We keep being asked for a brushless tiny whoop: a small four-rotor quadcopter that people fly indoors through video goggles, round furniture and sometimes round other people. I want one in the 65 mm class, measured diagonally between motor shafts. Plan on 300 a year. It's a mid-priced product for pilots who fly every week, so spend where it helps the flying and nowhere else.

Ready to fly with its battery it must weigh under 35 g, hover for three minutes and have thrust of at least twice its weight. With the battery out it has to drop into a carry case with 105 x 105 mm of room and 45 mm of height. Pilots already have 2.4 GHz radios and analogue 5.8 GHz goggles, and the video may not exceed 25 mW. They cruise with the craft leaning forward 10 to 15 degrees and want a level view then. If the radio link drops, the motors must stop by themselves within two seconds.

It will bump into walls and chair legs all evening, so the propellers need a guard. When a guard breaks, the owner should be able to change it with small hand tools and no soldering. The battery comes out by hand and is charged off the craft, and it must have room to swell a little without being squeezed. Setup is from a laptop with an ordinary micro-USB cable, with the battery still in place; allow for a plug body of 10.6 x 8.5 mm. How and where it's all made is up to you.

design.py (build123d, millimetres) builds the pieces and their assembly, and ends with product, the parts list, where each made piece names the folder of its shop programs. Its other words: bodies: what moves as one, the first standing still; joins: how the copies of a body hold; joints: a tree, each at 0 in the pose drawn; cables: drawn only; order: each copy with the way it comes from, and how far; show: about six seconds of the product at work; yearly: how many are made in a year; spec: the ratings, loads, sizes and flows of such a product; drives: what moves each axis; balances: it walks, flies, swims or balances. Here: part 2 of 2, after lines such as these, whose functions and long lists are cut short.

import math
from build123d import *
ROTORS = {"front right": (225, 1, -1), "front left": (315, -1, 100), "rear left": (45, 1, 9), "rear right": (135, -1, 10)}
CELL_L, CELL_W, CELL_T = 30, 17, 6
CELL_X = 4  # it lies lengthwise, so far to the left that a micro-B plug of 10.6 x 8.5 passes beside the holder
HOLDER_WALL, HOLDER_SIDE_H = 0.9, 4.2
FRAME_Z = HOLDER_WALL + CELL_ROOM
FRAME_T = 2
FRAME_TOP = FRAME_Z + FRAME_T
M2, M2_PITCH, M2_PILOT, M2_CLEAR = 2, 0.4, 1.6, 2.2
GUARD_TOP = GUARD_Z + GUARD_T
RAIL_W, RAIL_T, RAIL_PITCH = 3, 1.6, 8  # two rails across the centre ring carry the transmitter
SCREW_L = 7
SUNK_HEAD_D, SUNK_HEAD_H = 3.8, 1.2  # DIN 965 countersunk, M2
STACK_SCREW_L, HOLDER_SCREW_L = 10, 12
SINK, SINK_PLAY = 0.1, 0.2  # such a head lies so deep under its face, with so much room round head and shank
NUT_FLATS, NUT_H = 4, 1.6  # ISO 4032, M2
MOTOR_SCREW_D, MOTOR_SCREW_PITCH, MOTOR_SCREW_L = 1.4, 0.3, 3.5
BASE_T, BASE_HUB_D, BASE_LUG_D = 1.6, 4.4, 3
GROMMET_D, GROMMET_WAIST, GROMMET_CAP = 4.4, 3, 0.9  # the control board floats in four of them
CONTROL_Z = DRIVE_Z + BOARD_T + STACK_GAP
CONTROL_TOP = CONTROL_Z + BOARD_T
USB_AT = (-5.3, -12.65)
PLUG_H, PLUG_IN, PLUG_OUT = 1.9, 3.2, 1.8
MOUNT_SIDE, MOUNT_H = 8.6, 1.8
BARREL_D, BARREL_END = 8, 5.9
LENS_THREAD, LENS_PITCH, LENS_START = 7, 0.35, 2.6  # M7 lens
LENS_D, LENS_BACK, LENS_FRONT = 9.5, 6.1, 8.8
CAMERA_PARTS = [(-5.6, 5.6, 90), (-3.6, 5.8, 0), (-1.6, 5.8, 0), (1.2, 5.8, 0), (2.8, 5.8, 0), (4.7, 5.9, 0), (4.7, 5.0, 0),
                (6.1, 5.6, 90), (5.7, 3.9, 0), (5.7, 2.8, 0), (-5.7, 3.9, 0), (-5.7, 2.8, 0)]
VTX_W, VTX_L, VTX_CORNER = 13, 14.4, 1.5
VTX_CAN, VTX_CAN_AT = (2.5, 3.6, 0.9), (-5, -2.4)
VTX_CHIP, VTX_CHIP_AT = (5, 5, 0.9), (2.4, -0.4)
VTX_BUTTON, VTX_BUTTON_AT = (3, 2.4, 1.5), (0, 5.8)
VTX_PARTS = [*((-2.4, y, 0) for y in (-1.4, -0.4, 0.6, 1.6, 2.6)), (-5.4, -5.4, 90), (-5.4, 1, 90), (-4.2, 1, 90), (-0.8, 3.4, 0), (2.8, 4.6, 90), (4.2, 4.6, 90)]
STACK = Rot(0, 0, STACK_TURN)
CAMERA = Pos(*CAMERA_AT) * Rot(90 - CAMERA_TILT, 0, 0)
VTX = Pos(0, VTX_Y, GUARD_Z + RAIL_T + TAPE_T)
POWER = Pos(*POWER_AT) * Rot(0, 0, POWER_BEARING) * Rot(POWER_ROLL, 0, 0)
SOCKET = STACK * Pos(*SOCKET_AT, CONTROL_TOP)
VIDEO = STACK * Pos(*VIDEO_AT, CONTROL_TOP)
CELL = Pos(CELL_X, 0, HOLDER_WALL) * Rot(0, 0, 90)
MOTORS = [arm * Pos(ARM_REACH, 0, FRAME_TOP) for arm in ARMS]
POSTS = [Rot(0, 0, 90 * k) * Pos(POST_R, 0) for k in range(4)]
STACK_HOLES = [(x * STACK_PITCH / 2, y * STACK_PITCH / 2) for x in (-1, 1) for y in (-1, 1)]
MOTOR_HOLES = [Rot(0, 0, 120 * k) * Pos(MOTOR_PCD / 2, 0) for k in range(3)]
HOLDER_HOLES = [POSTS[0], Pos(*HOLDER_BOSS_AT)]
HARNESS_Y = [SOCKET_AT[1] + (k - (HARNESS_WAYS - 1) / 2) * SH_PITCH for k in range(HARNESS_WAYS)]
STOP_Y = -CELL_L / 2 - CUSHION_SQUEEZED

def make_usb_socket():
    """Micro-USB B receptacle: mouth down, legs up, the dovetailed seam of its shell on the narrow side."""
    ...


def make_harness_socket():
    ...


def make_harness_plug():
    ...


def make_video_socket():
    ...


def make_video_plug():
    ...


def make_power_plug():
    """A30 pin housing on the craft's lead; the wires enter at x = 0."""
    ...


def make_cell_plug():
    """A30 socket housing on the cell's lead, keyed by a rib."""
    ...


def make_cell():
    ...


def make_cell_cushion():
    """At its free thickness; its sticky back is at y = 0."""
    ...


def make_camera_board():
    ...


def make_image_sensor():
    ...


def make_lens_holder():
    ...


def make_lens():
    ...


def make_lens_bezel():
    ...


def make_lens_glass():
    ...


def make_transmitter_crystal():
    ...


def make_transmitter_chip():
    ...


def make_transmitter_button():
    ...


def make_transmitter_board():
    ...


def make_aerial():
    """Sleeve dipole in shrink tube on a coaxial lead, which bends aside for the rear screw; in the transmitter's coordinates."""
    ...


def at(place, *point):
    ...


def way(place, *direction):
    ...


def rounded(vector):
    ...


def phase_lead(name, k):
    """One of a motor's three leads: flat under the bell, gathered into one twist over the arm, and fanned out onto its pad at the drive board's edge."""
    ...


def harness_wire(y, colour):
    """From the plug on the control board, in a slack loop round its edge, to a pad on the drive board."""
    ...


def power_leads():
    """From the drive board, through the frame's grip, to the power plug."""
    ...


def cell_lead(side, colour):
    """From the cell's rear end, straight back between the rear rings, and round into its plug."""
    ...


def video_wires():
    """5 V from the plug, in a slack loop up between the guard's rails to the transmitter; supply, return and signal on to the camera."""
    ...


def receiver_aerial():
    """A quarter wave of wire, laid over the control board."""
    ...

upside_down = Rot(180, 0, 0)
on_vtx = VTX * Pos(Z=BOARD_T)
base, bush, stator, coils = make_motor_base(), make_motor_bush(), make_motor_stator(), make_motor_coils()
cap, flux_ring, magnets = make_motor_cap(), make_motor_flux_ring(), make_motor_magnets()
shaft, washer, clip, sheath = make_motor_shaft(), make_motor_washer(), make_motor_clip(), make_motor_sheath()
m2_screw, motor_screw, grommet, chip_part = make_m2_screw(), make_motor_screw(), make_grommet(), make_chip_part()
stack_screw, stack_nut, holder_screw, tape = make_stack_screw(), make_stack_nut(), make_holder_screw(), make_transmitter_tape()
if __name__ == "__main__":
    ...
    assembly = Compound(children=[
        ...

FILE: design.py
        *[motor * stator for motor in MOTORS],  # Motor stator
        *[motor * coils for motor in MOTORS],  # Motor coils
        *[motor * sheath for motor in MOTORS],  # Motor sheath
        *[motor * cap for motor in MOTORS],  # Motor cap
        *[motor * flux_ring for motor in MOTORS],  # Motor flux ring
        *[motor * magnets for motor in MOTORS],  # Motor magnets
        *[motor * shaft for motor in MOTORS],  # Motor shaft
        *[motor * washer for motor in MOTORS],  # Motor washer
        *[motor * clip for motor in MOTORS],  # Motor clip
        *[motor * hole * Pos(Z=-FRAME_T) * upside_down * motor_screw for motor in MOTORS for hole in MOTOR_HOLES],  # Motor screw
        *[Pos(Z=GUARD_TOP) * post * m2_screw for post in POSTS],  # Frame screw
        *[Pos(Z=SINK + SUNK_HEAD_H) * hole * upside_down * holder_screw for hole in HOLDER_HOLES],  # Holder screw
        *[STACK * Pos(x, y, FRAME_Z + SINK + SUNK_HEAD_H) * upside_down * stack_screw for x, y in STACK_HOLES],  # Stack screw
        *[STACK * Pos(x, y, z) * stack_nut for z in (FRAME_TOP, CONTROL_TOP + GROMMET_CAP) for x, y in STACK_HOLES],  # Stack nut
        *[STACK * Pos(x, y, CONTROL_Z) * grommet for x, y in STACK_HOLES],  # Grommet
        STACK * Pos(*USB_AT, CONTROL_Z) * make_usb_socket(),  # USB socket-1
        SOCKET * make_harness_socket(),  # Harness socket-1
        SOCKET * make_harness_plug(),  # Harness plug-1
        VIDEO * make_video_socket(),  # Video socket-1
        VIDEO * make_video_plug(),  # Video plug-1
        POWER * make_power_plug(),  # Power plug-1
        POWER * make_cell_plug(),  # Cell plug-1
        CELL * make_cell(),  # Cell-1
        Pos(CELL_X, STOP_Y, HOLDER_WALL + CELL_T / 2) * make_cell_cushion(),  # Cell cushion-1
        CAMERA * make_camera_board(),  # Camera board-1
        CAMERA * make_image_sensor(),  # Image sensor-1
        *[CAMERA * Pos(x, y) * Rot(0, 0, turn) * chip_part for x, y, turn in CAMERA_PARTS],  # Camera chip part
        CAMERA * make_lens_holder(),  # Lens holder-1
        CAMERA * make_lens(),  # Lens-1
        CAMERA * make_lens_bezel(),  # Lens bezel-1
        CAMERA * make_lens_glass(),  # Lens glass-1
        *[VTX * Pos(side * RAIL_PITCH / 2, -VTX_L / 2) * tape for side in (-1, 1)],  # Transmitter tape
        VTX * make_transmitter_board(),  # Transmitter board-1
        on_vtx * Pos(*VTX_CAN_AT) * make_transmitter_crystal(),  # Transmitter crystal-1
        on_vtx * Pos(*VTX_CHIP_AT) * make_transmitter_chip(),  # Transmitter chip-1
        on_vtx * Pos(*VTX_BUTTON_AT) * make_transmitter_button(),  # Transmitter button-1
        *[on_vtx * Pos(x, y) * Rot(0, 0, turn) * chip_part for x, y, turn in VTX_PARTS],  # Transmitter chip part
        VTX * make_aerial(),  # Aerial-1
    ])


def copies(name, count, first=1):
    return [f"{name}-{k}" for k in range(first, first + count)]


def thread(male, d, pitch, start, end):
    return {"male": male, "d": d, "pitch": pitch, "from": rounded(start), "to": rounded(end)}


def bought(name, material, finish, grams, **more):
    return {"bought": name, "material": material, "finish": finish, "grams": grams, **more}


def motor_fixed(n):
    return [f"Motor base-{n}", *copies("Motor bush", 2, 2 * n - 1), f"Motor stator-{n}", f"Motor coils-{n}", f"Motor sheath-{n}"]


def motor_bell(n):
    return [f"Motor {part}-{n}" for part in ("cap", "flux ring", "magnets", "shaft", "washer", "clip")]


MOTOR = "brushless outrunner motor 0703, 15000 KV, 3.7 V 3 A, shaft 1"
CAMERA_UNIT = "FPV board camera 600 TVL, 14 x 14, 3.3 V 0.3 W"
LENS_UNIT = "M7 wide-angle lens, 120 degrees"
VTX_UNIT = "5.8 GHz 25 mW video transmitter with sleeve dipole, 5 V 0.8 W"
PRINT_BLACK, SMOKED = "#2b2b2b plastic", "#77726a clear"
PROPELLERS = ["Propeller CCW-1", "Propeller CW-1", "Propeller CCW-2", "Propeller CW-2"]
CAMERA_COPIES = ["Camera board-1", "Image sensor-1", "Lens holder-1", *copies("Camera chip part", len(CAMERA_PARTS))]
LENS_COPIES = ["Lens-1", "Lens bezel-1", "Lens glass-1"]
VTX_COPIES = ["Transmitter board-1", "Transmitter crystal-1", "Transmitter chip-1", "Transmitter button-1", "Aerial-1", *copies("Transmitter chip part", len(VTX_PARTS))]
UP, DOWN = [0, 0, 1], [0, 0, -1]
MOTOR_KV, VOLTS, IDLE_AMPS, RATED_AMPS, PEAK_AMPS = 15000, 3.7, 0.3, 3, 4
TORQUE_PER_AMP = 60 / (2 * math.pi * MOTOR_KV)


def spin(turns, seconds):
    return {"move": {name: 360 * sense * count for (name, (_, sense, _)), count in zip(ROTORS.items(), turns)}, "seconds": seconds, "steady": True}


product = {
    "name": "Brushless whoop quadcopter, 65 mm",
    "yearly": 300,
    "pieces": {
        "Frame": {"folder": "frame", "material": "ASA", "finish": PRINT_BLACK},
        "Guard": {"folder": "guard", "material": "ASA", "finish": PRINT_BLACK},
        "Cell holder": {"folder": "cell_holder", "material": "ASA", "finish": PRINT_BLACK},
        "Propeller CCW": bought("three-blade whoop propeller 40 mm, 1 mm shaft, anticlockwise", "PC", SMOKED, 0.45),
        "Propeller CW": bought("three-blade whoop propeller 40 mm, 1 mm shaft, clockwise", "PC", SMOKED, 0.45),
        "Drive board": {"folder": "drive_board", "material": "FR4", "finish": "black plastic"},
        "Control board": {"folder": "control_board", "material": "FR4", "finish": "black plastic"},
        "Motor base": bought(MOTOR, "aluminium 7075", "black anodised", 0.22, threads=[
            thread(False, MOTOR_SCREW_D, MOTOR_SCREW_PITCH, at(hole, 0, 0, 0), at(hole, 0, 0, BASE_T)) for hole in MOTOR_HOLES]),
        "Motor bush": bought(MOTOR, "sintered bronze", "bronze", 0.02),
        "Motor stator": bought(MOTOR, "electrical steel", "dark green paint", 0.33),
        "Motor coils": bought(MOTOR, "copper", "copper", 0.28),
        "Motor sheath": bought(MOTOR, "polyolefin", "black plastic", 0.005),
        "Motor cap": bought(MOTOR, "aluminium 7075", "#d8301f paint", 0.18),
        "Motor flux ring": bought(MOTOR, "mild steel", "blackened steel", 0.42),
        "Motor magnets": bought(MOTOR, "neodymium", "nickel", 0.33),
        "Motor shaft": bought(MOTOR, "stainless steel 420, hardened", "stainless steel", 0.08),
        "Motor washer": bought(MOTOR, "brass", "brass", 0.004),
        "Motor clip": bought(MOTOR, "spring steel", "blackened steel", 0.003),
        "Motor screw": bought("pan head screw M1.4 x 3.5, cross recess, with locking patch", "steel", "blackened steel", 0.06, threads=[
            thread(True, MOTOR_SCREW_D, MOTOR_SCREW_PITCH, (0, 0, 0), (0, 0, -MOTOR_SCREW_L))]),
        "Frame screw": bought("thread-forming pan head screw M2 x 7, cross recess", "steel", "blackened steel", 0.2, threads=[
            thread(True, M2, -M2_PITCH, (0, 0, 0), (0, 0, -SCREW_L))]),
        "Holder screw": bought("thread-forming countersunk screw M2 x 12, cross recess", "steel", "blackened steel", 0.26, threads=[
            thread(True, M2, -M2_PITCH, (0, 0, 0), (0, 0, SUNK_HEAD_H - HOLDER_SCREW_L))]),
        "Stack screw": bought("countersunk screw M2 x 10, cross recess, nylon", "PA6", "black plastic", 0.04, threads=[
            thread(True, M2, M2_PITCH, (0, 0, 0), (0, 0, SUNK_HEAD_H - STACK_SCREW_L))]),
        "Stack nut": bought("hexagon nut M2, nylon", "PA6", "black plastic", 0.02, threads=[
            thread(False, M2, M2_PITCH, (0, 0, 0), (0, 0, NUT_H))]),
        "Grommet": bought("flight controller damping grommet M2, for a 3 mm hole in 0.8 board, 30 Shore A", "silicone", "black rubber", 0.05),
        "USB socket": bought("micro-USB B socket, upright, 6.6 tall", "brass", "nickel", 0.34),
        "Harness socket": bought("JST SH socket SM06B-SRSS, 1 A", "PA6 and brass", "white plastic", 0.12),
        "Harness plug": bought("JST SH plug SHR-06V, 1 A", "PA6 and brass", "white plastic", 0.06),
        "Video socket": bought("JST SH socket SM02B-SRSS, 1 A", "PA6 and brass", "black plastic", 0.06),
        "Video plug": bought("JST SH plug SHR-02V, 1 A", "PA6 and brass", "black plastic", 0.03),
        "Power plug": bought("A30 battery plug, two 1 mm pins, 15 A lasting and 20 A for seconds", "PA6 and brass", "white plastic", 0.2),
        "Cell plug": bought("A30 battery socket, 15 A lasting and 20 A for seconds", "PA6 and brass", "white plastic", 0.2),
        "Cell": bought("lithium polymer flight cell 601730, 3.7 V, 230 mAh, 80C, bare pouch, leads", "lithium polymer", "black plastic", 6.6),
        "Cell cushion": bought("self-adhesive pad 9 x 5 x 2, soft polyurethane foam", "foam", "black rubber", 0.01),
        "Camera board": bought(CAMERA_UNIT, "FR4", "black plastic", 0.45),
        "Image sensor": bought(CAMERA_UNIT, "glass", "dark blue plastic", 0.04),
        "Camera chip part": bought(CAMERA_UNIT, "ceramic", "tin", 0.002),
        "Lens holder": bought(CAMERA_UNIT, "PC", "black plastic", 0.15, threads=[
            thread(False, LENS_THREAD, LENS_PITCH, (0, 0, BARREL_END), (0, 0, MOUNT_H))]),
        "Lens": bought(LENS_UNIT, "PC and glass", "black plastic", 0.7, threads=[
            thread(True, LENS_THREAD, LENS_PITCH, (0, 0, LENS_BACK), (0, 0, LENS_START))]),
        "Lens bezel": bought(LENS_UNIT, "aluminium", "chrome", 0.02),
        "Lens glass": bought(LENS_UNIT, "glass", "#14181c plastic", 0.03),
        "Transmitter tape": bought("double-sided foam tape 10 x 3 x 1.6, for 150 C", "acrylic foam", "black rubber", 0.035),
        "Transmitter board": bought(VTX_UNIT, "FR4", "#e8e6d8 plastic", 0.45),
        "Transmitter crystal": bought(VTX_UNIT, "steel", "nickel", 0.03),
        "Transmitter chip": bought(VTX_UNIT, "epoxy", "black plastic", 0.07),
        "Transmitter button": bought(VTX_UNIT, "steel", "nickel", 0.03),
        "Transmitter chip part": bought(VTX_UNIT, "ceramic", "#8a7f66 plastic", 0.002),
        "Aerial": bought(VTX_UNIT, "brass in shrink tube", "#262626 rubber", 0.8),
    },
    "bodies": {"frame": ["Frame-1"], **{f"{name} rotor": [*motor_bell(n), PROPELLERS[n - 1]] for n, name in enumerate(ROTORS, 1)}},
    "joins": [
        *[[prop, f"Motor shaft-{n}", "press"] for n, prop in enumerate(PROPELLERS, 1)],
        ["USB socket-1", "Control board-1", "solder"],
        ["Harness socket-1", "Control board-1", "solder"],
        ["Harness plug-1", "Harness socket-1", "press"],  # plugged, and pulled apart by hand
        ["Video socket-1", "Control board-1", "solder"],
        ["Video plug-1", "Video socket-1", "press"],  # plugged, and pulled apart by hand
        ["Cell plug-1", "Power plug-1", "press"],  # plugged for each flight
        ["Cell-1", "Cell holder-1", "snap"],  # a finger presses the tongue down to let it out
        ["Cell cushion-1", "Cell holder-1", "glue"],
        *[[part, "Camera board-1", "solder"] for part in ("Image sensor-1", *copies("Camera chip part", len(CAMERA_PARTS)))],
        ["Lens holder-1", "Camera board-1", "glue"],
        ["Lens holder-1", "Guard-1", "glue"],
        ["Lens bezel-1", "Lens-1", "glue"],
        ["Lens glass-1", "Lens-1", "glue"],
        *[[tape, other, "glue"] for tape in copies("Transmitter tape", 2) for other in ("Guard-1", "Transmitter board-1")],
    ],
    "joints": [{"name": name, "type": "hinge", "on": "frame", "moves": f"{name} rotor", "at": rounded(motor.position), "axis": UP} for name, motor in zip(ROTORS, MOTORS)],
    # Rated at 3 A and peak at 4 A; the speed is without load, and the propeller brings it down to 33,000 rpm at 3 A.
    "drives": [{"joint": name, "by": [f"Motor stator-{n}", f"Motor magnets-{n}"], "rated": round(TORQUE_PER_AMP * (RATED_AMPS - IDLE_AMPS), 4),
                "peak": round(TORQUE_PER_AMP * (PEAK_AMPS - IDLE_AMPS), 4), "speed": round(6 * MOTOR_KV * VOLTS), "brake": False} for n, name in enumerate(ROTORS, 1)],
    "balances": True,
    # Rails. Battery: the cell, 3.7 V, good for 18.4 A, by the A30 plug and two 20 AWG leads to the drive board's planes. It gives 4 A in a hover,
    # 12.6 A at full throttle and 16.6 A for the moment in which all four motors take their peak; the drives' start-up ramp keeps them to that.
    # The cell is a bare pouch, as flight cells are, since a cut-off would drop the craft: the processor reads its voltage, and warns by radio at 3.3 V.
    # Battery, 0.6 A: by the harness to the control board's step-up converter, which holds 5 V, 0.32 A, down to a cell of 2.3 V.
    # If the converter stops, a transistor joins that rail to the battery, so that the craft flies on.
    # 5 V, 0.22 A: through a transistor and the video plug to the transmitter. The processor shuts it off after 40 s with the rotors still, before it gets hot.
    # 3.3 V: 90 mA from the 5 V rail for processor, gyro and receiver; the transmitter's own regulator feeds the camera.
    # 3.3 V on the drive board: 40 mA from the battery for the four drive chips, which run down to 2.2 V.
    # USB, 5 V: for setting up only; it feeds the 5 V rail through diodes, holds that transistor off, and charges nothing. A TVS array guards its data lines.
    # Each motor: three 28 AWG leads from three half bridges of its own, 3 A; the same leads return the induced voltage, so there is no encoder or brake.
    # Throttle: four harness wires from the processor. Gyro and receiver: SPI on the control board. Camera: three wires to the transmitter.
    # Stop: the radio's arming switch and the loss-of-signal timer, set to 1 s, turn all bridges off; the plug isolates.
    # They stay off while USB is connected and, after a cell is plugged in, USB is unplugged or the link was lost, until that switch has gone from off to on.
    "cables": [
        *[phase_lead(name, k) for name in ROTORS for k in (-1, 0, 1)],
        *[harness_wire(y, colour) for y, colour in zip(HARNESS_Y, ("#f08a3c", "yellow", "green", "#9aa0b4", "black", "#e0453c"))],
        *power_leads(), cell_lead(-1, "#a02018"), cell_lead(1, "black"), *video_wires(), receiver_aerial(),
    ],
    "order": [
        {"put": ["Frame-1"]},
        *[{"put": motor_fixed(n) + motor_bell(n), "from": UP, "travel": 20} for n in range(1, 5)],
        {"put": copies("Motor screw", 12), "from": DOWN, "travel": 10},
        {"put": copies("Stack screw", 4), "from": DOWN, "travel": 15},
        {"put": copies("Stack nut", 4), "from": UP, "travel": 15},  # the screws are now fast studs, which locate both boards
        {"put": ["Drive board-1"], "from": UP, "travel": 20},
        {"put": ["Power plug-1"], "from": UP, "travel": 20},  # its leads, the motors' and the harness are soldered here, all from above
        {"group": "controller", "steps": [
            {"put": ["Control board-1"]},
            {"put": ["Harness socket-1", "Video socket-1"], "from": UP, "travel": 10},
            {"put": ["USB socket-1"], "from": DOWN, "travel": 10},
            {"put": copies("Grommet", 4), "from": DOWN, "travel": 10}]},
        {"put": ["@controller"], "from": UP, "travel": 20},
        {"put": copies("Stack nut", 4, 5), "from": UP, "travel": 10},  # one turn past touching, and locked with a dab of lacquer
        {"put": ["Harness plug-1"], "path": [rounded(way(STACK, PLUG_IN + 0.2, 0, 0)), rounded(way(STACK, 0, 0, 3))]},
        {"put": ["Video plug-1"], "path": [rounded(way(STACK, PLUG_IN + 0.2, 0, 0)), [0, 0, 10]]},  # its free ends go up between the guard's rails
        {"group": "tray", "steps": [{"put": ["Cell holder-1"]}, {"put": ["Cell cushion-1"], "path": [[0, 2, 0], [0, 0, 10]]}]},
        {"put": ["@tray"], "from": DOWN, "travel": 15},
        {"put": copies("Holder screw", 2), "from": DOWN, "travel": 15},
        {"put": ["Guard-1"], "from": UP, "travel": 15},
        {"put": copies("Frame screw", 4), "from": UP, "travel": 20},
        {"put": CAMERA_COPIES, "path": [rounded(way(CAMERA, 0, 0, -BARREL_END - 1)), [0, 0, 20]]},
        {"put": LENS_COPIES, "from": rounded(way(CAMERA, 0, 0, 1)), "travel": 15},  # screwed in to focus and locked with lacquer
        {"put": copies("Transmitter tape", 2), "from": UP, "travel": 20},
        {"put": VTX_COPIES, "path": [[0, 0, 2], [0, 3, 0], [0, 0, 20]]},
        {"put": PROPELLERS, "from": UP, "travel": 8},  # each shaft is supported through the relief in its pad
        {"put": ["Cell-1"], "from": [0, 1, 0], "travel": 40},
        {"put": ["Cell plug-1"], "from": rounded(way(POWER, 1, 0, 0)), "travel": 10},
    ],
    "show": [spin((0.5, 0.5, 0.5, 0.5), 1), spin((4, 4, 4, 4), 2), spin((6, 6, 7.5, 7.5), 1.5), spin((10, 8, 11, 10), 1.5)],
    "spec": {"grams": 30.6, "size": [91.8, 91.8, None], "volts": VOLTS, "watts": 15, "run_hours": 0.05},
}
